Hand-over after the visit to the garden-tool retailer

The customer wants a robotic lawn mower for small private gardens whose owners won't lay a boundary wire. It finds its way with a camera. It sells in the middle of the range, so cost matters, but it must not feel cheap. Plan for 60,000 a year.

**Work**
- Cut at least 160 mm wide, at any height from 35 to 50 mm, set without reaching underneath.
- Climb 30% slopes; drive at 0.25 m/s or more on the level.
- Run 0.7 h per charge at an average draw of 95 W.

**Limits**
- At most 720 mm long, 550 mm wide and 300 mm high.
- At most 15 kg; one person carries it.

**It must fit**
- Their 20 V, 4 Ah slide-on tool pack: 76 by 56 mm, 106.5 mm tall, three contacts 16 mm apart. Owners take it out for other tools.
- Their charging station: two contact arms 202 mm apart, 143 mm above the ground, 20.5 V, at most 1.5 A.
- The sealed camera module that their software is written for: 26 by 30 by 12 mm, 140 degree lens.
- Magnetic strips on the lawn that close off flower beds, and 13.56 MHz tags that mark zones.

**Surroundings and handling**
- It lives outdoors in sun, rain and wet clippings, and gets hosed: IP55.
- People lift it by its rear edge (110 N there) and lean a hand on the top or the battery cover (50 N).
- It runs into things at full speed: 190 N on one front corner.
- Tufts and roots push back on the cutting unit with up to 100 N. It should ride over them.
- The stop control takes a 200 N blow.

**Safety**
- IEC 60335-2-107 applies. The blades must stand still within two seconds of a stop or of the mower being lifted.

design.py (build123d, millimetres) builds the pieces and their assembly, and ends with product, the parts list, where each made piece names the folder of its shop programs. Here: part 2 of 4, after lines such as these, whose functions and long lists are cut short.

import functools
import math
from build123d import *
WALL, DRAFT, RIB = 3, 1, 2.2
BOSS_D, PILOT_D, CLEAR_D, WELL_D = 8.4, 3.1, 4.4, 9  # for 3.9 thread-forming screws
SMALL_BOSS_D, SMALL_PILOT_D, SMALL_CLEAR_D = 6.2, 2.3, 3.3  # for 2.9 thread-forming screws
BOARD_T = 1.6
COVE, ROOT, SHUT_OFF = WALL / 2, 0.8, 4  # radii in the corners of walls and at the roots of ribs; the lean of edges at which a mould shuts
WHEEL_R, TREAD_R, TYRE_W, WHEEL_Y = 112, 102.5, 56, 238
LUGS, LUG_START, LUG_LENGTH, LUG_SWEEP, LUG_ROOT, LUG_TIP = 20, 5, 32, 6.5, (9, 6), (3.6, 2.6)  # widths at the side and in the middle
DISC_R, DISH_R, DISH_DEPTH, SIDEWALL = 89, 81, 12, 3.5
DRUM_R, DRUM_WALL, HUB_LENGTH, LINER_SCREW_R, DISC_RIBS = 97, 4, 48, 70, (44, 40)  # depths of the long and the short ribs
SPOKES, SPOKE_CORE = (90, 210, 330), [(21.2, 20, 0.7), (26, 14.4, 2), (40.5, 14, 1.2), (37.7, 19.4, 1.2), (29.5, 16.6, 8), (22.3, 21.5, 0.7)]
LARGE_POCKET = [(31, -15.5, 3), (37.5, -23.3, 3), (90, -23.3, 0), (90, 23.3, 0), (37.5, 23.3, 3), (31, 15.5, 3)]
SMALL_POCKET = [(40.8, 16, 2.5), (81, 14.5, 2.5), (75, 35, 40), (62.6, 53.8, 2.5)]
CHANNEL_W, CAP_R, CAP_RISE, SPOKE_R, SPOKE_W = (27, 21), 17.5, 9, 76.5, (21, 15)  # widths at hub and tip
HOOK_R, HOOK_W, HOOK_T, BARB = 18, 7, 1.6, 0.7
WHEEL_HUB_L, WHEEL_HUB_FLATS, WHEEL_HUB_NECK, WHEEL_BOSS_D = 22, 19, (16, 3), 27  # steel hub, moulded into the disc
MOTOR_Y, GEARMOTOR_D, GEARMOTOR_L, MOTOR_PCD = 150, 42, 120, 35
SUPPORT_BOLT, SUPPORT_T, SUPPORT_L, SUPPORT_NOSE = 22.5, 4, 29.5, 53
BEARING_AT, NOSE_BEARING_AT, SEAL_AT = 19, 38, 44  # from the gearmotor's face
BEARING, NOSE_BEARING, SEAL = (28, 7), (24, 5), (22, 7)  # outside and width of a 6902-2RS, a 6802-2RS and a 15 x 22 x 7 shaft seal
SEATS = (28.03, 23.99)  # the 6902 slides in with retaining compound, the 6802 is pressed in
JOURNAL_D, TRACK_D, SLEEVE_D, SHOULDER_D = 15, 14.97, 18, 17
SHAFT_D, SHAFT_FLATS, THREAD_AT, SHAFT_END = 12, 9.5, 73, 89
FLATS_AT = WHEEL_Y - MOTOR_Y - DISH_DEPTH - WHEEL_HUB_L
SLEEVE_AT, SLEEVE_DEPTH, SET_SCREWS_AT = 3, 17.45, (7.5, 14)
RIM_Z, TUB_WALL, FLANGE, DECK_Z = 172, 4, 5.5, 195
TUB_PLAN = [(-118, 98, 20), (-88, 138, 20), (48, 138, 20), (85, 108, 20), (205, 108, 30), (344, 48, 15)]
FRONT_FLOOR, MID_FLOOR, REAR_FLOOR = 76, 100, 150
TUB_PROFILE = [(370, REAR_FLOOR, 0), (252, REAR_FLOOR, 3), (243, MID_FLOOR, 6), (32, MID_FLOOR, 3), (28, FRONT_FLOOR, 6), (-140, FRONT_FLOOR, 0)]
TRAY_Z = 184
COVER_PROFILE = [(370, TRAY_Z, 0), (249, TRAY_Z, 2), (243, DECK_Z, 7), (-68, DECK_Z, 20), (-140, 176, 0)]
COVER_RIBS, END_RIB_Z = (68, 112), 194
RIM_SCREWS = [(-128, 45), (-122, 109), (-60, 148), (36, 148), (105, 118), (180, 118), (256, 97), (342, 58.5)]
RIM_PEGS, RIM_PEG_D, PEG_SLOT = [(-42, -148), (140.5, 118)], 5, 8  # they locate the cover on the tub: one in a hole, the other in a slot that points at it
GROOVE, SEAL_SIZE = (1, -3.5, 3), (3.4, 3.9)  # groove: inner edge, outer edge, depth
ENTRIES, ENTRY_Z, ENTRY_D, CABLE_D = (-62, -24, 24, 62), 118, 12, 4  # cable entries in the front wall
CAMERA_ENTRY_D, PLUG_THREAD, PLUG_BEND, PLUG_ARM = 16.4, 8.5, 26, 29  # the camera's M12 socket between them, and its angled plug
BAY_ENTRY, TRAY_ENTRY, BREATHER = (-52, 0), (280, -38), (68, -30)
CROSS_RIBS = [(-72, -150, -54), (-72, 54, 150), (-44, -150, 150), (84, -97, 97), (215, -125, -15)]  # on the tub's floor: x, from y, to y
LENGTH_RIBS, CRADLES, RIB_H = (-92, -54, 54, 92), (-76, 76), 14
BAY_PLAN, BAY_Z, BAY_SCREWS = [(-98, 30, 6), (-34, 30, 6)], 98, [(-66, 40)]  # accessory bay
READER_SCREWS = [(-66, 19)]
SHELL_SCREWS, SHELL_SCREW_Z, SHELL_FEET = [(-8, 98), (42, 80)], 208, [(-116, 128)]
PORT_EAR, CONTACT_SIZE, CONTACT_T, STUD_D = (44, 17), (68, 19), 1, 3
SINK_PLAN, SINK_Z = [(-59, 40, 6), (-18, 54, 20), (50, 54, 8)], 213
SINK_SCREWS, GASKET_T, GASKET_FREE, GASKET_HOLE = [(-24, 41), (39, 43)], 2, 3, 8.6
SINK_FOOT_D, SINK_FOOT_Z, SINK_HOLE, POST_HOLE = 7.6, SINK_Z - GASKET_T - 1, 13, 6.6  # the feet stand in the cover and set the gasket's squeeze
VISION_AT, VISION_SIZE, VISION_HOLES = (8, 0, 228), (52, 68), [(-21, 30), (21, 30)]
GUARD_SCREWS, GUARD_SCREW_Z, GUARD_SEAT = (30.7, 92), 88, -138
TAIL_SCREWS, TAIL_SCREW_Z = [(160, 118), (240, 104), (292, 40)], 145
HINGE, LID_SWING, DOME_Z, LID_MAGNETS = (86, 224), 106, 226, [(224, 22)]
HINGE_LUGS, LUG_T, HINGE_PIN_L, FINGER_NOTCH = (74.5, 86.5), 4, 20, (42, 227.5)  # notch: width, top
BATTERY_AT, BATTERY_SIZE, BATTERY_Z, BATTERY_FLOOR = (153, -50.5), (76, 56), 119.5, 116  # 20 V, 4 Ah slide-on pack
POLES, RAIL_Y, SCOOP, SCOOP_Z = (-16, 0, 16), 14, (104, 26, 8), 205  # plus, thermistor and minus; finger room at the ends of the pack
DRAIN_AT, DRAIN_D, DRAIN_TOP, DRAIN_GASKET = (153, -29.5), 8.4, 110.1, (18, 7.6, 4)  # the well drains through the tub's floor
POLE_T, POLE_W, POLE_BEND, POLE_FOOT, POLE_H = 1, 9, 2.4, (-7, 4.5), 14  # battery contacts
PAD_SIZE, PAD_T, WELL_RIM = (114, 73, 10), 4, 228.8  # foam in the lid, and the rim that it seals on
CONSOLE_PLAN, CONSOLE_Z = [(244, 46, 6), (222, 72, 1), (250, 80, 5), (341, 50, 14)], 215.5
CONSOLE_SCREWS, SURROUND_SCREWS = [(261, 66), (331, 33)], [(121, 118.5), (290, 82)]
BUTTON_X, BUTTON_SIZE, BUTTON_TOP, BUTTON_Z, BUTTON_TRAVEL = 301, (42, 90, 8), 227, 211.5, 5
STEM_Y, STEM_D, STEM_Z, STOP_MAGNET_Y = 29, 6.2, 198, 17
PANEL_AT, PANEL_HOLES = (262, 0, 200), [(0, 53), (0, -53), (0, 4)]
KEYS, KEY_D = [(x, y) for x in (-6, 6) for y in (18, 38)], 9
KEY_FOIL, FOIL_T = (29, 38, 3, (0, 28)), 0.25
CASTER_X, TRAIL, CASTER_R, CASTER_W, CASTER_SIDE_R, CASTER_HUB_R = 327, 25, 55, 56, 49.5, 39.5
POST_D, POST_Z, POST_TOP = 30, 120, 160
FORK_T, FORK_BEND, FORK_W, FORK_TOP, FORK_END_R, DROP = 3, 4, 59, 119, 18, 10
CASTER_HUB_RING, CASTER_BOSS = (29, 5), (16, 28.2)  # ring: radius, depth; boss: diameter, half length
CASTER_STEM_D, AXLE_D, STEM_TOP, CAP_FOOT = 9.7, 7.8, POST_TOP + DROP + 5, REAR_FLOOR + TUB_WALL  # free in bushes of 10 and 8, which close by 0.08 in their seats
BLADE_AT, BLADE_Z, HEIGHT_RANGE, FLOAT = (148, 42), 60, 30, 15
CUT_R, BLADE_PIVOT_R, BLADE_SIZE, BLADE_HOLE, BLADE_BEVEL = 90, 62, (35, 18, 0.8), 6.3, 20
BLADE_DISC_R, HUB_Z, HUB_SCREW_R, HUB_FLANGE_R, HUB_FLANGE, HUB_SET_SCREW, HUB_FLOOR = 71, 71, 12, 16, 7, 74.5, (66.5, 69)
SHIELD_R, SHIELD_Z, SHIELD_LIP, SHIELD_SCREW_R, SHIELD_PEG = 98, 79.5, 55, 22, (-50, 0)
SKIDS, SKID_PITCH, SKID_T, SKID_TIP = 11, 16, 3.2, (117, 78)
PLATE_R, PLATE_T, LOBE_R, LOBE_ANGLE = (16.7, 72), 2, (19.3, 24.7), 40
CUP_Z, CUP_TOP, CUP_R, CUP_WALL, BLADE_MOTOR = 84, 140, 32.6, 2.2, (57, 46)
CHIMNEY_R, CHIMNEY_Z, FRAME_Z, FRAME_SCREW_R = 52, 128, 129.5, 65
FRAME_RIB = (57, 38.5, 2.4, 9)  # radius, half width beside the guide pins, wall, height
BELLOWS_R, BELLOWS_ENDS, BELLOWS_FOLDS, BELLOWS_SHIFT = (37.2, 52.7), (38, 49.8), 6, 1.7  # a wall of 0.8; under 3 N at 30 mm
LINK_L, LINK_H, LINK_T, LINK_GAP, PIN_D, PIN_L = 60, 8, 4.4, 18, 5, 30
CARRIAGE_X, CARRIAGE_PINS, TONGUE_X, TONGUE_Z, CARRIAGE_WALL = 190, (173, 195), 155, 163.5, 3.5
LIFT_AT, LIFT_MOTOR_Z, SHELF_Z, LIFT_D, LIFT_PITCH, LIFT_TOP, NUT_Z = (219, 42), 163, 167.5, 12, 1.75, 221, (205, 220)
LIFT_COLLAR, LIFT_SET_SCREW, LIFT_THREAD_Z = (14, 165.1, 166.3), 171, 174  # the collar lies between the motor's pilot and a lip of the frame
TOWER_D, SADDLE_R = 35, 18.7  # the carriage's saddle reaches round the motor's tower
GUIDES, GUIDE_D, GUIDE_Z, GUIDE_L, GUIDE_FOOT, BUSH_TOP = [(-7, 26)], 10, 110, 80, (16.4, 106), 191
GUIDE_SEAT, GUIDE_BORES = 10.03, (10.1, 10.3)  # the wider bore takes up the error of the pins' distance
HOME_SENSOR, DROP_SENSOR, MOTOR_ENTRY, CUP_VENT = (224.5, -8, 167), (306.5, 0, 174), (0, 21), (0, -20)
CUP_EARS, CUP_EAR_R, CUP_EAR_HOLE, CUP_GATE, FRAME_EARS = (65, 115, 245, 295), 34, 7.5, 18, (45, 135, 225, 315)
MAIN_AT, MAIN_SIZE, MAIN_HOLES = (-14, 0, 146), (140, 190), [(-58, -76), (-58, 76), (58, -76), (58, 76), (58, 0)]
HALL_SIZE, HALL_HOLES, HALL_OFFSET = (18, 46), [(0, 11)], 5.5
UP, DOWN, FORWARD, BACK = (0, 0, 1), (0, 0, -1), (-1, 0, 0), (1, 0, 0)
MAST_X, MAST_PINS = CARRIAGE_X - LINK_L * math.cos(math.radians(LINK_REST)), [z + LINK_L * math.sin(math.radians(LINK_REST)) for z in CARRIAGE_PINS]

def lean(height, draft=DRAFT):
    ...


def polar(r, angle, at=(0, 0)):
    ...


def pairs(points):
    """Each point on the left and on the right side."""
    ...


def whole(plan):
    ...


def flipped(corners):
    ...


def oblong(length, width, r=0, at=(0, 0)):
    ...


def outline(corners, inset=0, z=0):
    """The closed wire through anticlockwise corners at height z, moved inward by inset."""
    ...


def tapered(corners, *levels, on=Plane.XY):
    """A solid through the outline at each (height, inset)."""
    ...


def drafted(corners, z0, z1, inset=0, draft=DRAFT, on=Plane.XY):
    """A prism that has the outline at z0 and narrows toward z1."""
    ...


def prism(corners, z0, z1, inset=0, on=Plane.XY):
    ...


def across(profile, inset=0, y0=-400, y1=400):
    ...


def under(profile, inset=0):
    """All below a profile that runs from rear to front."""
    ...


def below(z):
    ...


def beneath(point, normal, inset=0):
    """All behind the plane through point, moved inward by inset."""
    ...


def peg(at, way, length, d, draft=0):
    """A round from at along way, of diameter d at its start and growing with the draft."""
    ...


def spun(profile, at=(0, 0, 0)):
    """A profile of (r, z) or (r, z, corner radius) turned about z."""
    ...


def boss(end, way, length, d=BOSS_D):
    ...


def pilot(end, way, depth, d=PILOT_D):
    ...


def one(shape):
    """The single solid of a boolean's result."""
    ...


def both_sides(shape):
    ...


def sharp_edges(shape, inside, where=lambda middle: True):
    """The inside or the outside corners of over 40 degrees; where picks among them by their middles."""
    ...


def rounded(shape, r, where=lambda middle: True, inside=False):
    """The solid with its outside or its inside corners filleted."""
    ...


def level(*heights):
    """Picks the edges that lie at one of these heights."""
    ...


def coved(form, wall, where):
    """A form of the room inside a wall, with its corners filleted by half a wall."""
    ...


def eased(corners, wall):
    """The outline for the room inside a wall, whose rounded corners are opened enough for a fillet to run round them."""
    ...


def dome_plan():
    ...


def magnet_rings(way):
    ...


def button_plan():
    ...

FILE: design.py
def stop_magnets():
    return [(BUTTON_X, side * STOP_MAGNET_Y, BUTTON_Z + 0.5) for side in (-1, 1)]


def button_form(wall):
    return tapered(button_plan(), (BUTTON_Z - wall, wall), (BUTTON_TOP - 2.5 - 0.4 * wall, wall + 0.25), (BUTTON_TOP - wall, 0.4 * wall + 2.5))


def make_stop_button():
    with BuildPart() as button:
        add(button_form(0))
        add(button_form(WALL), mode=Mode.SUBTRACT)
        add([peg((BUTTON_X, side * STEM_Y, STEM_Z), UP, BUTTON_TOP - STEM_Z - 1, STEM_D - 0.2, 0.5) for side in (-1, 1)])
        add([pilot((BUTTON_X, side * STEM_Y, STEM_Z), UP, 11, SMALL_PILOT_D) for side in (-1, 1)], mode=Mode.SUBTRACT)
        add([boss(at, UP, BUTTON_TOP - BUTTON_Z - 1.5, 13) for at in stop_magnets()])  # a magnet on each side of the middle
        fillet(sharp_edges(button.part, True, level(BUTTON_TOP - WALL)), 0.6)  # clear of the springs' seats
        add([hole for at in stop_magnets() for hole in (peg(at, UP, 3, 10.2), peg(at, UP, BUTTON_TOP - BUTTON_Z - 3, 8.6, -1))], mode=Mode.SUBTRACT)
    return button.part


# ---------------------------------------------------------------- drive wheels
def turned(shape, angle):
    return shape.rotate(Axis.Z, angle)


def spoke_plan(widths, r0, r1):
    return [(r0, -widths[0] / 2, 0), (r1, -widths[1] / 2, 3), (r1, widths[1] / 2, 3), (r0, widths[0] / 2, 0)]


def tyre_seat():
    """The step in the wheel disc's face that the tyre's sidewall fills."""
    return [(DRUM_R, -SIDEWALL), (DISC_R + COVE, -SIDEWALL), (DISC_R + 0.1, COVE - SIDEWALL), (DISC_R, 0)]


def spoke_cores(grow=0):
    return [turned(drafted(shape, -DISH_DEPTH - WALL - 1, grow - WALL, -grow), a) for shape in (SPOKE_CORE, flipped(SPOKE_CORE)) for a in SPOKES]


def disc_back():
    """All behind the middle of the wheel disc's walls."""
    r, floor = DRUM_R - DRUM_WALL / 2, -DISH_DEPTH - WALL / 2
    back = spun([(0, -70), (r, -70), (r, -SIDEWALL - WALL / 2), (DISC_R - 1, -SIDEWALL - WALL / 2), (DISC_R - 1.2, -WALL / 2), (DISH_R + 0.7, -WALL / 2), (DISH_R - 3.7, floor), (0, floor)])
    return one(back.fuse(*spoke_cores(0.5)))


@functools.cache
def disc_bays():
    """The room in the drum, between the hub's boss and the ribs."""
    floor, r, (long, short) = -DISH_DEPTH - WALL, DRUM_R - DRUM_WALL, DISC_RIBS
    room = spun([(0, -70), (r + 0.9, -70), (r, -SIDEWALL - WALL, COVE), (DISC_R - 2, -SIDEWALL - WALL), (DISC_R - 2.5, -WALL, COVE), (DISH_R + 1.9, -WALL, COVE), (DISH_R - 2.8, floor), (0, floor)])
    ribs = [turned(drafted(oblong(DRUM_R - start, 3, 0, ((DRUM_R + start) / 2, 0)), 0, -depth, draft=0.5), a) for first, start, depth in ((30, 8, long), (0, 45, short)) for a in range(first, 360, 60)]
    hoop = spun([(LINER_SCREW_R - 1.2, -short), (LINER_SCREW_R + 1.2, -short), (LINER_SCREW_R + 1.5, floor + 1), (LINER_SCREW_R - 1.5, floor + 1)])
    hub_boss = peg((0, 0, -long), UP, long + floor + 1, WHEEL_BOSS_D, 0.5)
    return rounded(room.cut(*ribs, hoop, hub_boss), ROOT, lambda p: p.Z > 0.1 - short)


def disc_pockets():
    """The pockets in the wheel's face, and the channels in which the hub cap lies."""
    floor = -DISH_DEPTH
    dish = spun([(0, floor), (DISH_R - 4.5, floor), (DISH_R + 0.5, 1), (0, 1)])
    large, *small = [rounded(drafted(shape, 0, floor, draft=3) & dish, COVE, lambda p: p.Z < -0.1) for shape in (LARGE_POCKET, SMALL_POCKET, flipped(SMALL_POCKET))]
    channels = [turned(one(drafted(spoke_plan(CHANNEL_W, 0, DISH_R - 1), 0, floor, draft=2) & dish), a) for a in SPOKES]
    centre = rounded(peg((0, 0, 0), DOWN, DISH_DEPTH, 55, -2).fuse(*channels), ROOT, lambda p: p.Z < -0.1)
    return [centre] + [turned(large, a + 60) for a in SPOKES] + [turned(shape, a) for a in SPOKES for shape in small]


def hub_bore(z0, z1):
    """Slides on the shaft's flats."""
    return one(peg((0, 0, z0), UP, z1 - z0, SHAFT_D + 0.06) & prism(oblong(20, SHAFT_FLATS + 0.06), z0, z1))


def hub_hexagon():
    return [(*polar(WHEEL_HUB_FLATS / math.sqrt(3), a), 1) for a in range(30, 390, 60)]


def hub_form():
    (neck, length), top, foot = WHEEL_HUB_NECK, -DISH_DEPTH, -DISH_DEPTH - WHEEL_HUB_L
    return one(prism(hub_hexagon(), foot + length, top - length).fuse(peg((0, 0, foot), UP, WHEEL_HUB_L, neck)))


def make_wheel_hub():
    """The wheel nut clamps it against the shaft's shoulder, and its hexagon drives the disc.."""
    with BuildPart() as hub:
        add(hub_form())
        add(hub_bore(-DISH_DEPTH - WHEEL_HUB_L, -DISH_DEPTH), mode=Mode.SUBTRACT)
    return hub.part


def make_wheel_disc(hub=None):
    """hub: the room that is left in the middle, if not that of the steel hub."""
    back, floor, boss_end = SIDEWALL - TYRE_W, -DISH_DEPTH, 0.5 - DISH_DEPTH - WHEEL_HUB_L
    posts = [(*polar(LINER_SCREW_R, a + 60), -HUB_LENGTH) for a in SPOKES]
    pilots = [pilot(at, UP, HUB_LENGTH + floor - WALL) for at in posts]
    with BuildPart() as disc:
        add(spun([(0, back), (DRUM_R + 0.5, back), *tyre_seat(), (0, 0)]))
        add(disc_pockets(), mode=Mode.SUBTRACT)
        add([*spoke_cores(), *pilots], mode=Mode.SUBTRACT)
        add([peg((0, 0, boss_end), DOWN, 20, 32, 10), hub or hub_form()], mode=Mode.SUBTRACT)  # room for the support's nose, and the hub
        add([prism(oblong(HOOK_T + 2.2, HOOK_W + 0.8, 0, (side * (HOOK_R - 1.8), 0)), floor - WALL - ROOT, floor) for side in (-1, 1)], mode=Mode.SUBTRACT)
        add(disc_bays(), mode=Mode.SUBTRACT)
        add([one(boss(at, UP, HUB_LENGTH + floor - 1) - hole) for at, hole in zip(posts, pilots)])
    return disc.part


def make_wheel_liner():
    """Closes the wheel's inner side."""
    face, r = -HUB_LENGTH - WALL, DRUM_R - DRUM_WALL
    with BuildPart() as liner:
        add(spun([(18, face), (r - 0.2, face), (r - 0.35, face + 9), (r - 3, face + 9), (r - 3.2, face + WALL), (18, face + WALL)]))
        add([turned(drafted(oblong(12, 3.6, 0, (r - 1, 0)), face + 10, face + WALL), a) for a in range(30, 360, 60)], mode=Mode.SUBTRACT)
        with Locations((0, 0, -HUB_LENGTH)), PolarLocations(LINER_SCREW_R, 3, SPOKES[0] + 60):
            Hole(CLEAR_D / 2, WALL)
    return liner.part


def lug(z0, way):
    """A curved lug that starts at the tyre's side z0 and sweeps round as it nears the middle."""
    sections = []
    for k in range(3):
        root, tip = [(side + (middle - side) * k / 2) / 2 for side, middle in (LUG_ROOT, LUG_TIP)]
        corners = [(TREAD_R - 1.5, -root, 0), (WHEEL_R - 0.02, -tip, 0), (WHEEL_R - 0.02, tip, 0), (TREAD_R - 1.5, root, 0)]
        sections.append(turned(outline(corners, 0, z0 + way * LUG_LENGTH * k / 2), LUG_SWEEP * (0, 0.33, 1)[k]))
    return Solid.make_loft(sections)


def make_left_tyre():
    back, pitch = SIDEWALL - TYRE_W, 360 / LUGS
    with BuildPart() as tyre:
        add(spun([(DRUM_R - 2.7, -TYRE_W), (TREAD_R, -TYRE_W), (TREAD_R, 0), *tyre_seat()[::-1], (DRUM_R + 0.5, back), (DRUM_R - 2.9, back)]))
        add([turned(lug(0, -1), LUG_START + k * pitch) for k in range(LUGS)] + [turned(lug(-TYRE_W, 1), LUG_START + (k + 0.5) * pitch) for k in range(LUGS)])
    return tyre.part


def make_right_tyre():
    with BuildPart() as tyre:
        add(make_left_tyre().mirror(Plane.YZ))
    return tyre.part


@functools.cache
def cap_form(wall):
    floor = -DISH_DEPTH - wall
    crown = spun([(0, floor - 1), (90, floor - 1), (90, -wall), (0, CAP_RISE - 1.5 - wall)])
    spokes = [turned(one(drafted(spoke_plan((SPOKE_W[0] + 3, SPOKE_W[1] + 3), 0, SPOKE_R - 1.5), floor, 10, wall, 6) & crown), a) for a in SPOKES]
    centre = spun([(0, floor), (CAP_R + 8 - wall, floor), (CAP_R + 7.5 - wall, -4 - wall / 3), (CAP_R - wall / 2, CAP_RISE - wall), (0, CAP_RISE - wall)])
    return one(centre.fuse(*spokes))


def make_hub_cap():
    catch = -DISH_DEPTH - 3.1
    groove = spun([(CAP_R + 4, CAP_RISE), (CAP_R + 4, CAP_RISE - 4.2), (SPOKE_R - 8, 0.8), (SPOKE_R - 7.5, CAP_RISE)])
    hook = [(HOOK_R - HOOK_T, catch - 3, 0), (HOOK_R - 0.4, catch - 3, 0), (HOOK_R + BARB, catch - 0.9, 0), (HOOK_R + BARB, catch - 0.4, 0), (HOOK_R, catch, 0), (HOOK_R, -DISH_DEPTH, 0),
            (HOOK_R + BARB, -DISH_DEPTH, 0), (HOOK_R + BARB + 0.2, 4, 0), (HOOK_R - HOOK_T - 0.3, 7.5, 0)]
    hook = one(across(hook) & drafted(oblong(100, HOOK_W + 0.4), 8, catch - 4, draft=0.5))
    with BuildPart() as cap:
        add(cap_form(0))
        add([cap_form(2.2)] + [turned(one(groove & drafted(oblong(80, 7, 0, (45, 0)), CAP_RISE, -1, draft=6)), a) for a in SPOKES], mode=Mode.SUBTRACT)
        add([hook, turned(hook, 180)])  # the barbs are sloped, so that the cap can be prised off
    return cap.part


# ---------------------------------------------------------------- caster wheel: z along its axle
def make_caster_hub():
    half, r, (ring_r, sunk), (boss_d, end), seat = CASTER_W / 2, CASTER_HUB_R, CASTER_HUB_RING, CASTER_BOSS, 4.96
    side = [(r - 0.3, half), (r - 3.7, half, 1), (r - 4.3, 1.5, COVE), (ring_r + 0.4, 1.5, ROOT), (ring_r, half - sunk), (ring_r - 2, half - sunk), (ring_r - 2.4, 1.5, ROOT),
            (boss_d / 2 + 0.3, 1.5, COVE), (boss_d / 2, end), (seat + 0.4, end), (seat, end - 0.4), (seat, end - 9.2), (4.7, end - 9.5)]  # seats of 8 x 10 x 10 flanged bushes
    with BuildPart() as hub:
        add(spun([(r, 0), *side, (4.4, 0), *[(p[0], -p[1], *p[2:]) for p in side[::-1]]]))
    return hub.part


def make_caster_tyre():
    half, bore = CASTER_W / 2, CASTER_HUB_R - 1  # stretched over the hub
    with BuildPart() as tyre:
        with BuildSketch(Plane.XZ):
            with BuildLine():
                Polyline((CASTER_SIDE_R + 1, half), (bore - 0.3, half), (bore, 0), (bore - 0.3, -half), (CASTER_SIDE_R + 1, -half))
                ThreePointArc((CASTER_SIDE_R + 1, -half), (CASTER_R, 0), (CASTER_SIDE_R + 1, half))
            make_face()
            fillet(vertices().filter_by(lambda v: v.X > CASTER_SIDE_R), 4)
        revolve(axis=Axis.Z)
    return tyre.part


# ---------------------------------------------------------------- chassis tub and sealed cover
def wall_lug(x, y, z0, z1, width=11):
    """A lug round the point x, y that reaches in to the tub's wall and narrows from z0 toward z1."""
    gap, foot, _ = outline(whole(TUB_PLAN)).distance_to_with_closest_points((x, y, 0))
    shape = drafted([(-width / 2, -width / 2, width / 2 - 0.6), (gap + 1, -width / 2, 0), (gap + 1, width / 2, 0), (-width / 2, width / 2, width / 2 - 0.6)], z0, z1, draft=0.6)
    return turned(shape, math.degrees(math.atan2(foot.Y - y, foot.X - x))).moved(Location((x, y, 0)))


def band(inner, outer, z0, z1, draft=DRAFT):
    """A strip along the tub's outline between two insets, narrowing from z0 toward z1."""
    plan, slope = whole(TUB_PLAN), lean(z1 - z0, draft)
    return one(tapered(plan, (z0, outer), (z1, outer + slope)) - tapered(plan, (z0, inner), (z1, inner - slope)))


def board_posts():
    return [(MAIN_AT[0] + u, MAIN_AT[1] + v, MAIN_AT[2]) for u, v in MAIN_HOLES]


@functools.cache
def tub_form(wall):
    body = tapered(whole(TUB_PLAN), (60, wall + lean(RIM_Z - 60)), (RIM_Z, wall)) - under(TUB_PROFILE, -wall)
    post = peg((CASTER_X, 0, POST_Z + wall), UP, 40, POST_D - 1 - 1.4 * wall, DRAFT)
    bay = drafted(whole(BAY_PLAN), 70, BAY_Z + wall, -wall)
    towers = [peg((x, y, z - 15 + 0.85 * wall), DOWN, 70, 4.6 + 1.7 * wall, DRAFT) for x, y, z in board_posts()]
    chimney = peg((*BLADE_AT, CHIMNEY_Z + 10 * (wall == 0)), DOWN, 50, 2 * (CHIMNEY_R + wall), DRAFT)
    return one(one(one(body).fuse(post)).cut(bay, chimney, *towers))


def motor_plane(side):
    """At the gearmotor's face: z outward, y up."""
    return Plane((0, side * MOTOR_Y, WHEEL_R), x_dir=(-side, 0, 0), z_dir=(0, side, 0))


def support_bolts():
    return [(i * SUPPORT_BOLT, j * SUPPORT_BOLT) for i in (-1, 1) for j in (-1, 1)]


def front_bosses():
    return [(GUARD_SEAT, side * y, GUARD_SCREW_Z) for y in GUARD_SCREWS for side in (-1, 1)]


def front_entries():
    return [(y, ENTRY_D) for y in ENTRIES] + [(0, CAMERA_ENTRY_D)]


def frame_screws():
    return [polar(FRAME_SCREW_R, a, BLADE_AT) for a in FRAME_EARS]


def guide_spots():
    return [(LIFT_AT[0] + u, LIFT_AT[1] + v) for u, v in pairs(GUIDES)]


def tub_ribs():
    """Ribs on the floor, running up the walls, and a cradle under each gear motor."""
    strips = [oblong(RIB + 1, y1 - y0, 0, (x, (y0 + y1) / 2)) for x, y0, y1 in CROSS_RIBS] + [oblong(225, RIB + 1, 0, (-27.5, y)) for y in LENGTH_RIBS]
    room = one(tapered(whole(TUB_PLAN), (60, TUB_WALL + 10), (RIM_Z, TUB_WALL + 3)) - under(TUB_PROFILE, -TUB_WALL - RIB_H))
    axle = peg((0, -MOTOR_Y, WHEEL_R), (0, 1, 0), 2 * MOTOR_Y, GEARMOTOR_D + 0.8)
    ribs = [drafted(strip, FRONT_FLOOR, RIM_Z - 8, draft=0.5) - room for strip in strips] + [drafted(oblong(40, RIB + 0.6, 0, (0, y)), FRONT_FLOOR, WHEEL_R - 12, draft=0.6) for y in CRADLES]
    return [s for rib in ribs for piece in rib.solids() for s in (one(piece - axle) & tub_form(TUB_WALL / 2)).solids()]


@functools.cache
def tub_room():
    """The room in the tub, between its ribs."""
    room = rounded(tub_form(TUB_WALL), TUB_WALL / 2, lambda p: p.Z < RIM_Z - 1)
    return rounded(room.cut(*tub_ribs()), TUB_WALL / 4, lambda p: p.Z < RIM_Z - 9)


def peg_holes():
    """The slot takes up the difference in shrinkage between tub and cover."""
    (x0, y0), (x1, y1), d = *RIM_PEGS, RIM_PEG_D + 0.4
    slot = tapered(oblong(PEG_SLOT, d, d / 2 - 0.1), (RIM_Z, 0), (RIM_Z - 4, -lean(4, 0.6)))
    return [peg((x0, y0, RIM_Z), DOWN, 4, d, 0.6), turned(slot, math.degrees(math.atan2(y1 - y0, x1 - x0))).moved(Location((x1, y1, 0)))]


def make_chassis_tub():
    pad = [peg((0, 0, 0), DOWN, 15, 57, DRAFT)] + [boss((u, v, 0), DOWN, 15) for u, v in support_bolts()]
    pilot_r = GEARMOTOR_D / 2 + 0.15  # the gear motor's case centres the drive in the wall
    pad_holes = [spun([(0, -19), (pilot_r, -19), (pilot_r, -14.2), (pilot_r + 1, -13.2), (24.45, -13.2), (24.7, 0), (0, 0)])] + [pilot((u, v, 0), DOWN, 13.5) for u, v in support_bolts()]
    inside, foot_r = MID_FLOOR + TUB_WALL, GUIDE_FOOT[0] / 2 + 0.25
    guide_cups = [spun([(foot_r, inside - 1), (foot_r + 3, inside - 1), (foot_r + 2.8, inside + 8), (foot_r + 0.9, inside + 8), (foot_r + 0.1, inside + 7)], (x, y, 0)) for x, y in guide_spots()]
    hangers = [(x, y, TAIL_SCREW_Z) for x, y in pairs(TAIL_SCREWS)]
    sensor_posts = [(DROP_SENSOR[0] + u, v, DROP_SENSOR[2]) for u, v in pairs(HALL_HOLES)]
    reader_posts = [(x, y, BAY_Z - 7) for x, y in pairs(READER_SCREWS)]
    with BuildPart() as tub:
        add(rounded(tub_form(0).fuse(band(TUB_WALL - 1, -FLANGE, RIM_Z, RIM_Z - 5.5)), COVE, level(BAY_Z, RIM_Z - 5.5), inside=True))
        add([wall_lug(x, y, RIM_Z, RIM_Z - 4) for x, y in pairs(RIM_SCREWS + SHELL_FEET + TAIL_SCREWS[:2])] + [wall_lug(x, y, RIM_Z, RIM_Z - 4, PEG_SLOT + 5) for x, y in RIM_PEGS])
        add([s.moved(motor_plane(side).location) for s in pad for side in (-1, 1)] + [boss(at, BACK, 24) for at in front_bosses()])
        add([boss(at, UP, RIM_Z - TAIL_SCREW_Z - 1 if abs(at[1]) > 100 else 7) for at in hangers] + [boss(at, UP, 8, SMALL_BOSS_D) for at in reader_posts])
        add(tub_room(), mode=Mode.SUBTRACT)
        add([turned(drafted(oblong(9, 3, 0, (FRAME_SCREW_R - 6.5, 0)), MID_FLOOR + 1, CHIMNEY_Z - 1, draft=0.6), a).moved(Location((*BLADE_AT, 0))) for a in FRAME_EARS])
        add([boss(at, DOWN, 14) for at in board_posts()] + [boss((x, y, FRAME_Z), DOWN, FRAME_Z - MID_FLOOR - 1) for x, y in frame_screws()])
        add([boss((x, y, FRONT_FLOOR + 16), DOWN, 15) for x, y in pairs(BAY_SCREWS)] + [boss((x, y, z + 16), DOWN, 10) for x, y, z in hangers[4:]])
        add([boss(at, DOWN, DROP_SENSOR[2] - REAR_FLOOR - 1, SMALL_BOSS_D) for at in sensor_posts] + [peg((CASTER_X, 0, POST_TOP), DOWN, POST_TOP - POST_Z - 1, 17.4, 0.5)])
        add(guide_cups + [peg((*DRAIN_AT, DRAIN_TOP), DOWN, DRAIN_TOP - inside + 1, DRAIN_GASKET[0], DRAFT)])
        add([peg((*DRAIN_AT, DRAIN_TOP), DOWN, DRAIN_TOP - MID_FLOOR, DRAIN_D, DRAFT), *peg_holes()], mode=Mode.SUBTRACT)
        add([band(GROOVE[0], GROOVE[1], RIM_Z, RIM_Z - GROOVE[2])] + [s.moved(motor_plane(side).location) for s in pad_holes for side in (-1, 1)], mode=Mode.SUBTRACT)
        add([peg((x, y, RIM_Z), DOWN, 4, CLEAR_D, 0.6) for x, y in pairs(RIM_SCREWS + SHELL_FEET)] + [pilot(at, BACK, 21.5) for at in front_bosses()], mode=Mode.SUBTRACT)
        add([pilot(at, UP, 24.5 if abs(at[1]) > 100 else 13.5) for at in hangers] + [pilot((x, y, FRONT_FLOOR), UP, 13.5) for x, y in pairs(BAY_SCREWS)], mode=Mode.SUBTRACT)
        add([pilot(at, DOWN, 12.5) for at in board_posts()] + [pilot((x, y, FRAME_Z), DOWN, FRAME_Z - MID_FLOOR - TUB_WALL) for x, y in frame_screws()], mode=Mode.SUBTRACT)
        add([pilot(at, DOWN, DROP_SENSOR[2] - REAR_FLOOR - TUB_WALL - 1, SMALL_PILOT_D) for at in sensor_posts] + [pilot(at, UP, 8.6, SMALL_PILOT_D) for at in reader_posts], mode=Mode.SUBTRACT)
        add([peg((TUB_PLAN[0][0], y, ENTRY_Z), BACK, TUB_WALL + 2, d) for y, d in front_entries()] + [peg((*BAY_ENTRY, BAY_Z), UP, TUB_WALL, ENTRY_D)], mode=Mode.SUBTRACT)
        middle, seat = (POST_Z + POST_TOP) / 2, 5.96
        add(spun([(0, POST_Z), (seat, POST_Z), (seat, POST_Z + 9), (5.6, POST_Z + 10), (5.4, middle), (5.6, POST_TOP - 10), (seat, POST_TOP - 9), (seat, POST_TOP), (0, POST_TOP)], (CASTER_X, 0, 0)), mode=Mode.SUBTRACT)  # seats of the flanged bushes
    return tub.part


def make_perimeter_seal():
    middle, (width, height), floor = (GROOVE[0] + GROOVE[1]) / 2, SEAL_SIZE, RIM_Z - GROOVE[2]
    levels = [(floor, 0.7), (floor + 1, width / 2), (floor + height - 1, width / 2), (floor + height, 0.7)]
    with BuildPart() as seal:
        add(tapered(whole(TUB_PLAN), *[(z, middle - half) for z, half in levels]))
        add(tapered(whole(TUB_PLAN), *[(z, middle + half) for z, half in levels]), mode=Mode.SUBTRACT)
    return seal.part


def make_cable_seal():
    """Its flange lies on z = 0."""
    bore, seat = CABLE_D / 2 - 0.2, ENTRY_D / 2 + 0.5
    with BuildPart() as seal:
        add(spun([(bore, -8), (5, -8), (seat + 0.5, -TUB_WALL - 1), (seat + 0.5, -TUB_WALL - 0.5), (seat, -TUB_WALL), (seat, 0), (8.5, 0), (8.5, 2, 0.8), (bore, 2)]))
    return seal.part


def caster_cap_room():
    top = STEM_TOP + 3.7
    return spun([(0, CAP_FOOT - 5), (8.1, CAP_FOOT - 5), (8.1, POST_TOP - 0.4), (9.5, POST_TOP), (9.2, top, 2), (0, top)])


def make_caster_cap():
    """Stretched over the top of the caster's post, behind the bush's flange."""
    with BuildPart() as cap:
        add(spun([(0, CAP_FOOT), (11.1, CAP_FOOT), (10.7, STEM_TOP + 5.2, 3.5), (0, STEM_TOP + 5.2)]))
        add(caster_cap_room(), mode=Mode.SUBTRACT)
    return cap.part


def make_accessory_lid():
    (x0, _, _), (x1, _, _) = BAY_PLAN
    with BuildPart() as lid:
        add(drafted(oblong(x1 - x0 + 12, 2 * BAY_SCREWS[0][1] + 14, 8, ((x0 + x1) / 2, 0)), FRONT_FLOOR, FRONT_FLOOR - WALL))
        add(one(drafted(whole(BAY_PLAN), FRONT_FLOOR, FRONT_FLOOR + 4, 0.5) - tapered(whole(BAY_PLAN), (FRONT_FLOOR, 2.3), (FRONT_FLOOR + 4, 2.2))))
        add([peg((x, y, FRONT_FLOOR), DOWN, WALL, CLEAR_D) for x, y in pairs(BAY_SCREWS)], mode=Mode.SUBTRACT)
    return lid.part


def well_plans():
    """The pack's shaft and the finger room at its ends."""
    return oblong(BATTERY_SIZE[0] + 7, BATTERY_SIZE[1] + 7, 7, BATTERY_AT), oblong(*SCOOP, BATTERY_AT)


def battery_well(wall):
    shaft, scoop = [rounded(drafted(plan, WELL_RIM + 1, floor - wall, -wall, 0.7), COVE + wall, level(floor - wall)) for plan, floor in zip(well_plans(), (BATTERY_FLOOR, SCOOP_Z))]
    return one(shaft.fuse(scoop))


@functools.cache
def cover_form(wall):
    """The sealed cover's outside (wall 0), or the room under it between its ribs."""
    body = rounded(tapered(whole(TUB_PLAN), (RIM_Z, wall), (220, wall + lean(220 - RIM_Z))) & under(COVER_PROFILE, wall), COVE + WALL - wall, lambda p: p.Z > RIM_Z + 1)
    if wall:
        ribs = [drafted(oblong(104, RIB, 0, (-11, side * y)), DECK_Z - 1, DECK_Z - 9, draft=0.6) for y in COVER_RIBS for side in (-1, 1)]
        body = rounded(body.cut(*ribs), ROOT, lambda p: p.Z > DECK_Z - 8.9)
    dome = coved(drafted(eased(dome_plan(), 1.6 * wall), DECK_Z - 15, DOME_Z - wall, 4.8 + wall), wall, level(DOME_Z - wall))
    coaming = coved(drafted(whole(SINK_PLAN), DECK_Z - 15, SINK_Z - GASKET_T - wall, wall - 0.4), wall, level(SINK_Z - GASKET_T - wall))
    hanging = [] if wall else [one(battery_well(WALL) & below(DOME_Z - 1)), *[drafted(plan, DOME_Z - 1.5, WELL_RIM, -2.5) for plan in well_plans()]]
    return one(one(body.fuse(dome, coaming, *hanging)) - battery_well(wall))


def battery_poles():
    return [(BATTERY_AT[0] + u, BATTERY_AT[1] - POLE_FOOT[0], BATTERY_FLOOR) for u in POLES]


def sink_window():
    return oblong(42, 64, 6, VISION_AT[:2])

def make_sealed_cover():
    (bx, by), (length, _), (end_x, end_y), top = BATTERY_AT, BATTERY_SIZE, RIM_SCREWS[-1], SINK_Z - GASKET_T
    hinge = across([(HINGE[0] - 5.5, DECK_Z - 1, 0), (100, DECK_Z - 1, 0), (98.5, HINGE[1] - 8, 0), (HINGE[0] + 3, HINGE[1] + 4.5, 3), (HINGE[0] - 4.5, HINGE[1] + 4.5, 4)])
    lugs = [one(hinge & drafted(oblong(60, LUG_T + 0.4, 0, (HINGE[0], y + LUG_T / 2 - 0.2)), DECK_Z - 1, 235, draft=0.5)) for y in HINGE_LUGS]
    rails = [drafted(oblong(9.8, 3.8, 0, (bx + side * (length / 2 - 0.6), by + RAIL_Y)), BATTERY_FLOOR - 1, 200, draft=0.5) for side in (-1, 1)]
    feet = [drafted(oblong(2.2, 44, 0, (bx + side * 28, by)), BATTERY_FLOOR - 1, BATTERY_Z) for side in (-1, 1)]
    feet += [drafted(oblong(2, 8, 0, (x + side * (POLE_W / 2 + 1.2), y)), z - 1, z + 2) for x, y, z in battery_poles() for side in (-1, 1)]  # keep the contacts from turning
    with BuildPart() as cover:
        add(rounded(cover_form(0).fuse(band(WALL - 1, -FLANGE, RIM_Z, RIM_Z + 3)), COVE, level(RIM_Z + 3, DECK_Z), inside=True))
        add([wall_lug(x, y, RIM_Z, RIM_Z + 4) for x, y in pairs(RIM_SCREWS + SURROUND_SCREWS) + RIM_PEGS])
        add([spun([(0, RIM_Z - 6), (RIM_PEG_D / 2 - 1, RIM_Z - 6), (RIM_PEG_D / 2 - 0.05, RIM_Z - 4), (RIM_PEG_D / 2, RIM_Z), (0, RIM_Z)], (x, y, 0)) for x, y in RIM_PEGS])
        add([boss((x, y, RIM_Z + 15.5), DOWN, 13) for x, y in pairs(RIM_SCREWS)] + [boss((x, y, SHELL_SCREW_Z), DOWN, SHELL_SCREW_Z - DECK_Z + 1) for x, y in pairs(SHELL_SCREWS)])
        add([*[s for lug in lugs for s in both_sides(lug)], *magnet_rings(DOWN), peg((*TRAY_ENTRY, TRAY_Z + TUB_WALL - WALL), DOWN, 2, 20, 20)])
        add(drafted(oblong(RIB + 0.6, 2 * end_y, 0, (end_x, 0)), RIM_Z + 2, END_RIB_Z, draft=0.6))  # keeps the rear edge down on the seal
        add(cover_form(WALL), mode=Mode.SUBTRACT)
        add(rails + feet)
        add([pilot((x, y, RIM_Z), UP, 13.5) for x, y in pairs(RIM_SCREWS)] + [peg((x, y, RIM_Z), UP, 4, CLEAR_D, 0.6) for x, y in pairs(SURROUND_SCREWS)], mode=Mode.SUBTRACT)
        add([pilot((x, y, SHELL_SCREW_Z), DOWN, SHELL_SCREW_Z - DECK_Z) for x, y in pairs(SHELL_SCREWS)], mode=Mode.SUBTRACT)
        add([hole for x, y in pairs(SINK_SCREWS) for hole in (peg((x, y, top), DOWN, WALL, CLEAR_D), peg((x, y, SINK_FOOT_Z), UP, 1, SINK_FOOT_D + 0.4, 15))], mode=Mode.SUBTRACT)
        add(peg((*DRAIN_AT, BATTERY_FLOOR - 1), DOWN, 10, DRAIN_GASKET[1], -DRAFT))  # spout
        add(peg((*DRAIN_AT, BATTERY_FLOOR), DOWN, 11, 5, -DRAFT), mode=Mode.SUBTRACT)
        add([prism(sink_window(), top - WALL, top), peg((*TRAY_ENTRY, TRAY_Z - WALL), UP, TUB_WALL, ENTRY_D), peg((*BREATHER, DECK_Z), DOWN, WALL, 6)], mode=Mode.SUBTRACT)
        add([peg((HINGE[0], side * (HINGE_LUGS[0] - 1), HINGE[1]), (0, side, 0), HINGE_PIN_L, 3.97) for side in (-1, 1)] + [peg(at, DOWN, WALL, 3.2) for at in battery_poles()], mode=Mode.SUBTRACT)
    return cover.part


def make_sink_gasket():
    with BuildPart() as gasket:
        add(prism(whole(SINK_PLAN), SINK_Z - GASKET_T, SINK_Z - GASKET_T + GASKET_FREE))
        add([prism(sink_window(), 200, 220)] + [peg((x, y, 200), UP, 20, GASKET_HOLE) for x, y in pairs(SINK_SCREWS)], mode=Mode.SUBTRACT)
    return gasket.part


def make_drain_gasket():
    outer, bore, t = DRAIN_GASKET
    with BuildPart() as gasket:
        with BuildSketch():
            Circle(outer / 2)
            Circle(bore / 2, mode=Mode.SUBTRACT)
        extrude(amount=t)
    return gasket.part


def make_lid_gasket():
    with BuildPart() as gasket:
        with BuildSketch():
            RectangleRounded(*PAD_SIZE)
        extrude(amount=PAD_T)
    return gasket.part


def make_battery_contact():
    """An angle whose foot has a hole for its stud at the origin and whose blade enters the pack."""
    t, r, (back, toe), height = POLE_T, POLE_BEND, POLE_FOOT, POLE_H
    with BuildPart() as contact:
        with BuildSketch(Plane.YZ):
            with BuildLine():
                Polyline((toe, 0), (toe, t), (back + t, t), (back + t, height), (back, height), (back, 0), close=True)
            make_face()
            fillet(vertices().filter_by(lambda v: abs(v.X - back) + abs(v.Y) < 0.01), r + t)
            fillet(vertices().filter_by(lambda v: abs(v.X - back - t) + abs(v.Y - t) < 0.01), r)
        extrude(amount=POLE_W / 2, both=True)
        Hole(STUD_D / 2)
    return contact.part


def make_keypad():
    top, seat, middle = CONSOLE_Z - WALL, PANEL_AT[2] + BOARD_T, (sum(u for u, _ in KEYS) / len(KEYS), sum(v for _, v in KEYS) / len(KEYS))
    with BuildPart() as keypad:
        add(prism(oblong(26, 38, 3, middle), top - 1.2, top))
        add([peg((u, v, CONSOLE_Z - FOIL_T), DOWN, WALL, KEY_D - 0.3, 2) for u, v in KEYS] + [peg((u, v, seat + 5.2), UP, top - seat - 6, 4, 3) for u, v in KEYS])
        add([peg((u, v, seat - 0.3), UP, top - seat, 3, 2) for u, v, _ in oblong(20, 32, 0, middle)])  # feet, squeezed against the board
    return keypad.part


# ---------------------------------------------------------------- wheel drives: z outward from the gearmotor's face
def o_ring_groove(face, floor):
    """For a 51 x 2 O-ring."""
    return spun([(25.1, face), (27.9, face), (27.8, floor), (25.2, floor)])


def make_wheel_support(stock=0):
    """stock: metal that the casting carries in its seats and on its face."""
    side, (first, second), seal = 2 * SUPPORT_BOLT + 10, [d / 2 for d in SEATS], SEAL[0] / 2
    z1, z2, z3 = [at + width - stock for at, (_, width) in ((BEARING_AT, BEARING), (NOSE_BEARING_AT, NOSE_BEARING), (SEAL_AT, SEAL))]
    relief = [(12.75, z1), (12.5, NOSE_BEARING_AT)]
    cast = [(13.85, -stock), (13.35, z1), *relief, (11.8, NOSE_BEARING_AT), (11.6, z2), (10.8, z2), (10.5, z3)]
    bored = [(first + 0.5, 0), (first, 0.5), (first, z1), *relief, (second + 0.3, NOSE_BEARING_AT), (second, NOSE_BEARING_AT + 0.3), (second, z2), (seal + 0.5, z2), (seal, z2 + 0.5), (seal, z3)]
    with BuildPart() as support:
        add([drafted(oblong(side, side, 5), -stock, SUPPORT_T, draft=2), peg((0, 0, SUPPORT_T), DOWN, SUPPORT_T + stock, 60, 2)])
        add([peg((0, 0, SUPPORT_L), DOWN, SUPPORT_L - 1, 35, 1), peg((0, 0, SUPPORT_NOSE), DOWN, SUPPORT_NOSE - SUPPORT_L + 1, 28.4, 1)])
        add([peg((*polar(MOTOR_PCD / 2, a), SUPPORT_L), DOWN, SUPPORT_L - 1, 6.4, 1) for a in range(0, 360, 90)])
        add(spun([(0, -stock), *(cast if stock else bored), (8.25, z3), (8.25, SUPPORT_NOSE), (0, SUPPORT_NOSE)]), mode=Mode.SUBTRACT)
        if not stock:
            add([peg((*polar(MOTOR_PCD / 2, a), 0), UP, SUPPORT_L, 3.4) for a in range(0, 360, 90)], mode=Mode.SUBTRACT)
        add(o_ring_groove(-stock, 1.5), mode=Mode.SUBTRACT)
        add([peg((u, v, -stock), UP, SUPPORT_T + stock, CLEAR_D, 2) for u, v in support_bolts()], mode=Mode.SUBTRACT)
    return support.part


def shaft_steps():
    """From the threaded end to the sleeve, as (diameter, z): M8, the hub's seat, a lead-in for the seal, the track of seal and 6802, and the k5 seat of the 6902."""
    seat_end = BEARING_AT + BEARING[1]
    return [(6.8, SHAFT_END), (8, SHAFT_END - 0.6), (8, THREAD_AT), (SHAFT_D - 1, THREAD_AT), (SHAFT_D, THREAD_AT - 1), (SHAFT_D, FLATS_AT), (TRACK_D - 1.2, FLATS_AT), (TRACK_D, FLATS_AT - 2),
            (TRACK_D, seat_end + 0.5), (JOURNAL_D + 0.006, seat_end), (JOURNAL_D + 0.006, BEARING_AT), (SHOULDER_D, BEARING_AT), (SLEEVE_D, BEARING_AT - 0.5)]


def make_wheel_shaft():
    """The gear motor's 8 mm shaft bottoms in its sleeve."""
    sleeve, r = SLEEVE_D / 2, SHAFT_D / 2
    with BuildPart() as shaft:
        add(spun([(4.3, SLEEVE_AT), (sleeve - 0.5, SLEEVE_AT), (sleeve, SLEEVE_AT + 0.5), *[(d / 2, z) for d, z in shaft_steps()[::-1]], (0, SHAFT_END), (0, SLEEVE_DEPTH + 2.4), (4, SLEEVE_DEPTH), (4, SLEEVE_AT + 0.3)]))
        add(spun([(r - 0.25, FLATS_AT), (r, FLATS_AT), (r, FLATS_AT + 1.5), (r - 0.25, FLATS_AT + 1.5)]), mode=Mode.SUBTRACT)  # relief, so that the hub meets the shoulder
        with Locations([(0, side * (SHAFT_FLATS / 2 + 5), (FLATS_AT + THREAD_AT) / 2) for side in (-1, 1)]):
            Box(20, 10, THREAD_AT - FLATS_AT, mode=Mode.SUBTRACT)
        add([peg((0, 0, z), (0, 1, 0), sleeve, 5) for z in SET_SCREWS_AT], mode=Mode.SUBTRACT)
    return shaft.part


# ---------------------------------------------------------------- caster: origin on the floor under the stem
def fork_leg():
    """The outline of a leg below its bend, as (x, z, corner radius)."""
    return [(-22, 104, 4), (TRAIL - 12, CASTER_R - FORK_END_R, 14), (TRAIL + FORK_END_R + 2, CASTER_R - FORK_END_R, 16), (TRAIL + FORK_END_R - 2, 75, 20), (22, 104, 4)]


def make_caster_fork():
    outer = FORK_W / 2 + FORK_T
    with BuildPart() as fork:
        with BuildSketch(Plane.YZ):
            with Locations((0, FORK_TOP - 60)):
                RectangleRounded(2 * outer, 120, FORK_BEND + FORK_T)
                RectangleRounded(FORK_W, 120 - 2 * FORK_T, FORK_BEND, mode=Mode.SUBTRACT)
        extrude(amount=60, both=True)
        add(across([(-22, FORK_TOP + 1, 0), *fork_leg(), (22, FORK_TOP + 1, 0)]), mode=Mode.INTERSECT)
        add([peg((0, 0, FORK_TOP), DOWN, FORK_T, CASTER_STEM_D + 0.1), peg((TRAIL, -outer, CASTER_R), (0, 1, 0), 2 * outer, AXLE_D + 0.1)], mode=Mode.SUBTRACT)
    return fork.part


def headed_pin(d, length, head, groove):
    """A pin whose head bears on z = 0; groove: its place, diameter and width, for an E-clip."""
    (head_d, head_h), (at, root, width) = head, groove
    with BuildPart() as pin:
        add(spun([(0, -head_h), (head_d / 2 - 0.5, -head_h), (head_d / 2, 0.5 - head_h), (head_d / 2, 0), (d / 2, 0), (d / 2, at), (root / 2, at), (root / 2, at + width), (d / 2, at + width), (d / 2, length - 0.5), (d / 2 - 0.5, length), (0, length)]))
    return pin.part


STEM_PIN = dict(d=CASTER_STEM_D, length=STEM_TOP - (FORK_TOP - FORK_T), head=(16, 3), groove=(POST_TOP + 1 + DROP - (FORK_TOP - FORK_T), 8, 1.05))
AXLE_PIN = dict(d=AXLE_D, length=FORK_W + 2 * FORK_T + 3.5, head=(13, 2.5), groove=(FORK_W + 2 * FORK_T + 0.2, 7, 0.95))
LINK_PIN = dict(d=PIN_D, length=PIN_L, head=(8.5, 1.6), groove=(LINK_GAP + 2 * LINK_T + 0.6, 4, 0.75))


def make_caster_stem():
    return headed_pin(**STEM_PIN)


def make_caster_axle():
    return headed_pin(**AXLE_PIN)


def make_link_pin():
    return headed_pin(**LINK_PIN)


# ---------------------------------------------------------------- cutting deck: origin on the floor under the blade axis
def cheeks(profile, z0, room):
    """A channel of this profile that stands between the links."""
    return one(across(profile) & drafted(oblong(400, LINK_GAP - 0.2), z0, 220, draft=0.5)) - room


def slot(x0, x1, z):
    """The room for the spring between the cheeks."""
    return tapered(oblong(x1 - x0, LINK_GAP - 8, 1, ((x0 + x1) / 2, 0)), (z, 0), (220, -lean(220 - z, 0.5)))


def pin_holes(x, heights):
    return [peg((x, -LINK_GAP, z), (0, 1, 0), 2 * LINK_GAP, PIN_D - 0.06) for z in heights]


def lift_offset():
    return LIFT_AT[0] - BLADE_AT[0], LIFT_AT[1] - BLADE_AT[1]


def lift_tower(inside):
    """The tower that carries the lift motor, or the room in it."""
    top, d = (LIFT_MOTOR_Z, TOWER_D - 5.4) if inside else (SHELF_Z, TOWER_D)
    return peg((*lift_offset(), top), DOWN, top - FRAME_Z, d, DRAFT)


def home_posts():
    return [(HOME_SENSOR[0] - BLADE_AT[0] + v, HOME_SENSOR[1] - BLADE_AT[1], HOME_SENSOR[2]) for _, v in pairs(HALL_HOLES)]


def frame_rib(top, inside):
    """A horseshoe that stiffens the frame's ring and runs back past both guide pins, or the room in it."""
    (r, half, wall, high), draft = FRAME_RIB, -DRAFT if inside else DRAFT
    return peg((0, 0, top), UP, high, 2 * (r - wall * inside), -draft) + drafted(oblong(60 + inside, 2 * (half - wall * inside), 0, (60, 0)), top, top + high, draft=draft)


def make_lift_frame(seat=GUIDE_SEAT):
    """seat: the holes for the guide pins, which are reamed after moulding. The pins' bosses hang into cups on the tub's floor."""
    (x, y), top, (foot_d, foot_z), (collar, _, lip) = lift_offset(), FRAME_Z + 3.5, GUIDE_FOOT, LIFT_COLLAR
    guides = [(x + u, y + v) for u, v in pairs(GUIDES)]
    hole = [(0, GUIDE_Z), (4.25, GUIDE_Z), (seat / 2 - lean(top - GUIDE_Z, 0.6 * (seat < GUIDE_D)), GUIDE_Z + 0.6), (seat / 2, top), (0, top)]
    thrust = [(8.6, LIFT_MOTOR_Z), (8.6, LIFT_MOTOR_Z + 2.1), (collar / 2 + 0.3, LIFT_MOTOR_Z + 2.1), (collar / 2 + 0.3, lip + 0.1), (LIFT_D / 2 + 0.2, lip + 0.1), (LIFT_D / 2 + 0.2, SHELF_Z + 1)]
    with BuildPart() as frame:
        add([spun([(43, FRAME_Z), (57.5, FRAME_Z), (57.4, top), (43.1, top)]), drafted(oblong(49, 95, 5, (x - 2.5, y - 8)), FRAME_Z, top), one(frame_rib(top, False) - frame_rib(top, True))])
        add([turned(drafted(oblong(24, 12, 5, (FRAME_SCREW_R - 6, 0)), FRAME_Z, top), a) for a in FRAME_EARS] + [lift_tower(False), peg((x, y, SHELF_Z), UP, 1, 16, -10)])
        add([boss((u, v, foot_z), UP, FRAME_Z - foot_z, foot_d) for u, v in guides] + [boss(at, DOWN, at[2] - top + 1, SMALL_BOSS_D) for at in home_posts()])
        add([lift_tower(True), spun([(0, LIFT_MOTOR_Z), *thrust, (0, SHELF_Z + 1)], (x, y, 0))] + [peg((*polar(11, a, (x, y)), SHELF_Z), DOWN, SHELF_Z - LIFT_MOTOR_Z, 3.4, -0.6) for a in range(45, 360, 90)], mode=Mode.SUBTRACT)
        add([peg((*polar(FRAME_SCREW_R, a), top), DOWN, 3.5, CLEAR_D, -0.6) for a in FRAME_EARS], mode=Mode.SUBTRACT)
        add([spun(hole, (u, v, 0)) for u, v in guides] + [peg((u, v, GUIDE_Z), DOWN, GUIDE_Z - foot_z, 8, -0.6) for u, v in guides], mode=Mode.SUBTRACT)
        add([pilot((u, v, z), DOWN, 10, SMALL_PILOT_D) for u, v, z in home_posts()] + [peg((u, v, z - 12), DOWN, z - 12 - FRAME_Z, 2.8, 0.6) for u, v, z in home_posts()], mode=Mode.SUBTRACT)
    return frame.part


def make_deck_link():
    with BuildPart() as link:
        with BuildSketch():
            with Locations((0, 0), (LINK_L, 0)):
                Circle(5.5)
            with Locations((LINK_L / 2, 0)):
                Rectangle(LINK_L, LINK_H)
        extrude(amount=LINK_T, taper=1)
        add([peg((x, 0, 0), UP, LINK_T, PIN_D + 0.2) for x in (0, LINK_L)], mode=Mode.SUBTRACT)
        add(drafted(oblong(LINK_L - 16, 3.6, 1.5, (LINK_L / 2, 0)), LINK_T, 2, draft=2), mode=Mode.SUBTRACT)
    return link.part


def cup_form(inside):
    return peg((0, 0, CUP_TOP), DOWN, CUP_TOP - CUP_Z - 3 * inside, 2 * (CUP_R - CUP_WALL * inside), -1.3)


def cup_ears():
    return [(*polar(CUP_EAR_R, a), CUP_TOP) for a in CUP_EARS]


def shield_screws():
    return [polar(SHIELD_SCREW_R, a) for a in (0, 120, 240)]


def make_motor_cup(tapped=True):
    """Three lobes under its floor reach through the shield and lead the motor's heat into the cooling plate."""
    (r0, r1), run = LOBE_R, lean(CUP_Z - SHIELD_Z, 3)
    sector = [(0, 0, 0), (*polar(50, -LOBE_ANGLE), 0), (*polar(50, LOBE_ANGLE), 0)]
    lobe = one(spun([(r0 + run, SHIELD_Z), (r1 - run, SHIELD_Z), (r1, CUP_Z), (r0, CUP_Z)]) & drafted(sector, CUP_Z, SHIELD_Z, draft=3))
    with BuildPart() as cup:
        add([cup_form(False)] + [peg(at, DOWN, 11, 6.6, -1.5) for at in cup_ears()])
        add(drafted(oblong(4, CUP_GATE + 1, 0, (CUP_R - 1.9, 0)), CUP_TOP, CUP_TOP - 2.5, draft=1.5))  # a flat, at which the gate is trimmed
        add([turned(lobe, a) for a in (0, 120, 240)] + [peg((x, y, CUP_Z), DOWN, CUP_Z - SHIELD_Z, 8, -2) for x, y in shield_screws()])
        add([cup_form(True), peg((0, 0, CUP_Z), UP, 3, 25.2, 3), o_ring_groove(CUP_Z + 3, CUP_Z + 1.5)], mode=Mode.SUBTRACT)
        add([peg((*polar(SHIELD_SCREW_R, a), CUP_Z + 3), DOWN, CUP_Z + 3 - SHIELD_Z, CLEAR_D, 2) for a in range(0, 360, 60)], mode=Mode.SUBTRACT)
        if tapped:
            add([peg(at, DOWN, CUP_EAR_HOLE, 3) for at in cup_ears()], mode=Mode.SUBTRACT)
    return cup.part


def plate_holes():
    """As (middle, diameter)."""
    return [((0, 0), 2 * PLATE_R[0]), (SHIELD_PEG, 4.2)] + [(at, CLEAR_D) for at in shield_screws()]


def make_cooling_plate():
    """It lines the shield, in the draught of the blade disc: the motor's 25 W warm it by about 30 K."""
    with BuildPart() as plate:
        with BuildSketch(Plane.XY.offset(SHIELD_Z - PLATE_T)):
            Circle(PLATE_R[1])
            for at, d in plate_holes():
                with Locations(at):
                    Circle(d / 2, mode=Mode.SUBTRACT)
        extrude(amount=PLATE_T)
    return plate.part


def make_deck_carrier():
    """The cup's lid. Its mast takes the links, and the mast's foot stops the deck under the carriage's tongue."""
    x, top, crown, stop, spigot = MAST_X - BLADE_AT[0], CUP_TOP + 3, MAST_PINS[1] + 6, TONGUE_Z - FLOAT, CUP_R - CUP_WALL - 0.15
    mast = [(x - 7.5, top - 1, 0), (24.3, top - 1, 0), (24, stop, 1), (x + 13, stop, 5), (x + 6.5, crown, 2), (x - 6.9, crown, 2)]
    braces = [one(drafted(oblong(3, 20, 0, (u, math.copysign(17, v))), top - 1, high, draft=0.6) & beneath((0, math.copysign(27, v), top + 1), (0, math.copysign(high - top - 1, v), 18)))
              for u, v, _ in cup_ears() for high in [stop - 0.5 if u > 0 else top + 14]]
    with BuildPart() as carrier:
        add([peg((0, 0, top), DOWN, 3, 2 * CUP_R, 1)] + [peg((u, v, top), DOWN, 3, 7, 1) for u, v, _ in cup_ears()])
        add([spun([(spigot - 2, CUP_TOP - 3), (spigot - 0.4, CUP_TOP - 3), (spigot, CUP_TOP), (spigot - 2.1, CUP_TOP)]), cheeks(mast, top - 1, slot(x - 4.8, 30, top)), *braces])
        fillet(sharp_edges(carrier.part, True, level(top)), ROOT)
        add(pin_holes(x, MAST_PINS) + [peg((*MOTOR_ENTRY, top), DOWN, 3, 12), peg((*CUP_VENT, top), DOWN, 3, 9)] + [peg((u, v, top), DOWN, 3, SMALL_CLEAR_D) for u, v, _ in cup_ears()], mode=Mode.SUBTRACT)
        add([prism(oblong(width, 20, 0, (MOTOR_ENTRY[0], MOTOR_ENTRY[1] + 10)), z, z + 3) for width, z in ((10.8, CUP_TOP), (17, CUP_TOP - 3))], mode=Mode.SUBTRACT)  # the motor's cable and grommet snap in from the side
    return carrier.part


def bellows_line(side=0):
    """The folds from the cup up to the tub, as (r, z, corner radius): their middle, their outside (1) or their inside (-1)."""
    flanks, low, high = 2 * BELLOWS_FOLDS - 1, CUP_Z + 1.5, CHIMNEY_Z - 1.5
    turns = [(BELLOWS_ENDS[0], 0), *[(BELLOWS_R[k % 2], 0.7 + 0.4 * side * (-1, 1)[k % 2]) for k in range(1, flanks)], (BELLOWS_ENDS[1], 0)]
    return [(r + side * BELLOWS_SHIFT, low + (high - low) * k / flanks, bend) for k, (r, bend) in enumerate(turns)]


def make_bellows():
    (first, last), half, foot, bore = BELLOWS_ENDS, BELLOWS_SHIFT, SHIELD_Z + WALL - 0.2, SHIELD_SCREW_R + 4.4
    with BuildPart() as bellows:
        add(spun([(bore, foot), (first + half, foot), *bellows_line(1), (last + half, CHIMNEY_Z - 0.25), (56, CHIMNEY_Z - 0.25), (56, FRAME_Z + 0.25), (last - half, FRAME_Z + 0.25),
                  *bellows_line(-1)[::-1], (first - half, CUP_Z + 0.2), (bore, CUP_Z + 0.2)]))
    return bellows.part


def shield_room():
    return spun([(0, 40), (SHIELD_R - 2.6, 40), (SHIELD_R - 3, BLADE_Z + 3, 4), (78, SHIELD_Z, 8), (0, SHIELD_Z)])


def make_blade_shield():
    """A comb of skids in front of its lip lifts the deck over what passes under the guard."""
    (tip_r, tip_z), top = SKID_TIP, SHIELD_Z + WALL
    ramp = spun([(0, SHIELD_LIP), (SHIELD_R + 0.1, SHIELD_LIP), (tip_r, tip_z), (tip_r - 0.5, SHIELD_Z + 0.5), (0, SHIELD_Z + 0.5)])
    skids = [one(drafted(oblong(tip_r, SKID_T, 0, (-tip_r / 2 - 5, (k - (SKIDS - 1) / 2) * SKID_PITCH)), SHIELD_LIP, top, draft=0.6) & ramp) for k in range(SKIDS)]
    with BuildPart() as shield:
        add([spun([(0, SHIELD_LIP), (SHIELD_R + 0.1, SHIELD_LIP), (SHIELD_R - 0.05, BLADE_Z + 4, 6), (79.5, top, 10), (0, top)]), *skids])
        add([shield_room(), peg((0, 0, top), DOWN, WALL, 2 * SHIELD_SCREW_R + 8.4)], mode=Mode.SUBTRACT)
        add(peg((*SHIELD_PEG, SHIELD_Z), DOWN, PLATE_T + 0.5, 3.9, -2))  # clocks the shield on the cooling plate
    return shield.part


def make_blade_hub():
    """An M4 screw through its floor draws it onto the end of the motor's shaft; the set screw drives it."""
    (end, floor), top = HUB_FLOOR, CUP_Z - 0.5
    with BuildPart() as hub:
        add(spun([(2.25, end), (5.6, end), (6, end + 0.4), (6, HUB_Z), (HUB_FLANGE_R, HUB_Z), (HUB_FLANGE_R, HUB_Z + HUB_FLANGE), (9, HUB_Z + HUB_FLANGE), (9, top - 0.5), (8.5, top), (4.3, top), (4, top - 0.3), (4, floor), (2.25, floor)]))
        add([peg((*polar(HUB_SCREW_R, a), HUB_Z), UP, HUB_FLANGE, 4) for a in (30, 150, 270)] + [peg((0, 0, HUB_SET_SCREW), (0, 1, 0), 16, 4)], mode=Mode.SUBTRACT)
    return hub.part


def blade_disc_under():
    low = BLADE_Z + 1.5
    return [(0, HUB_Z - 3), (22, HUB_Z - 3, 4), (46, low, 8), (BLADE_DISC_R, low)]


def blade_pivots():
    return [polar(BLADE_PIVOT_R, a) for a in (0, 120, 240)]
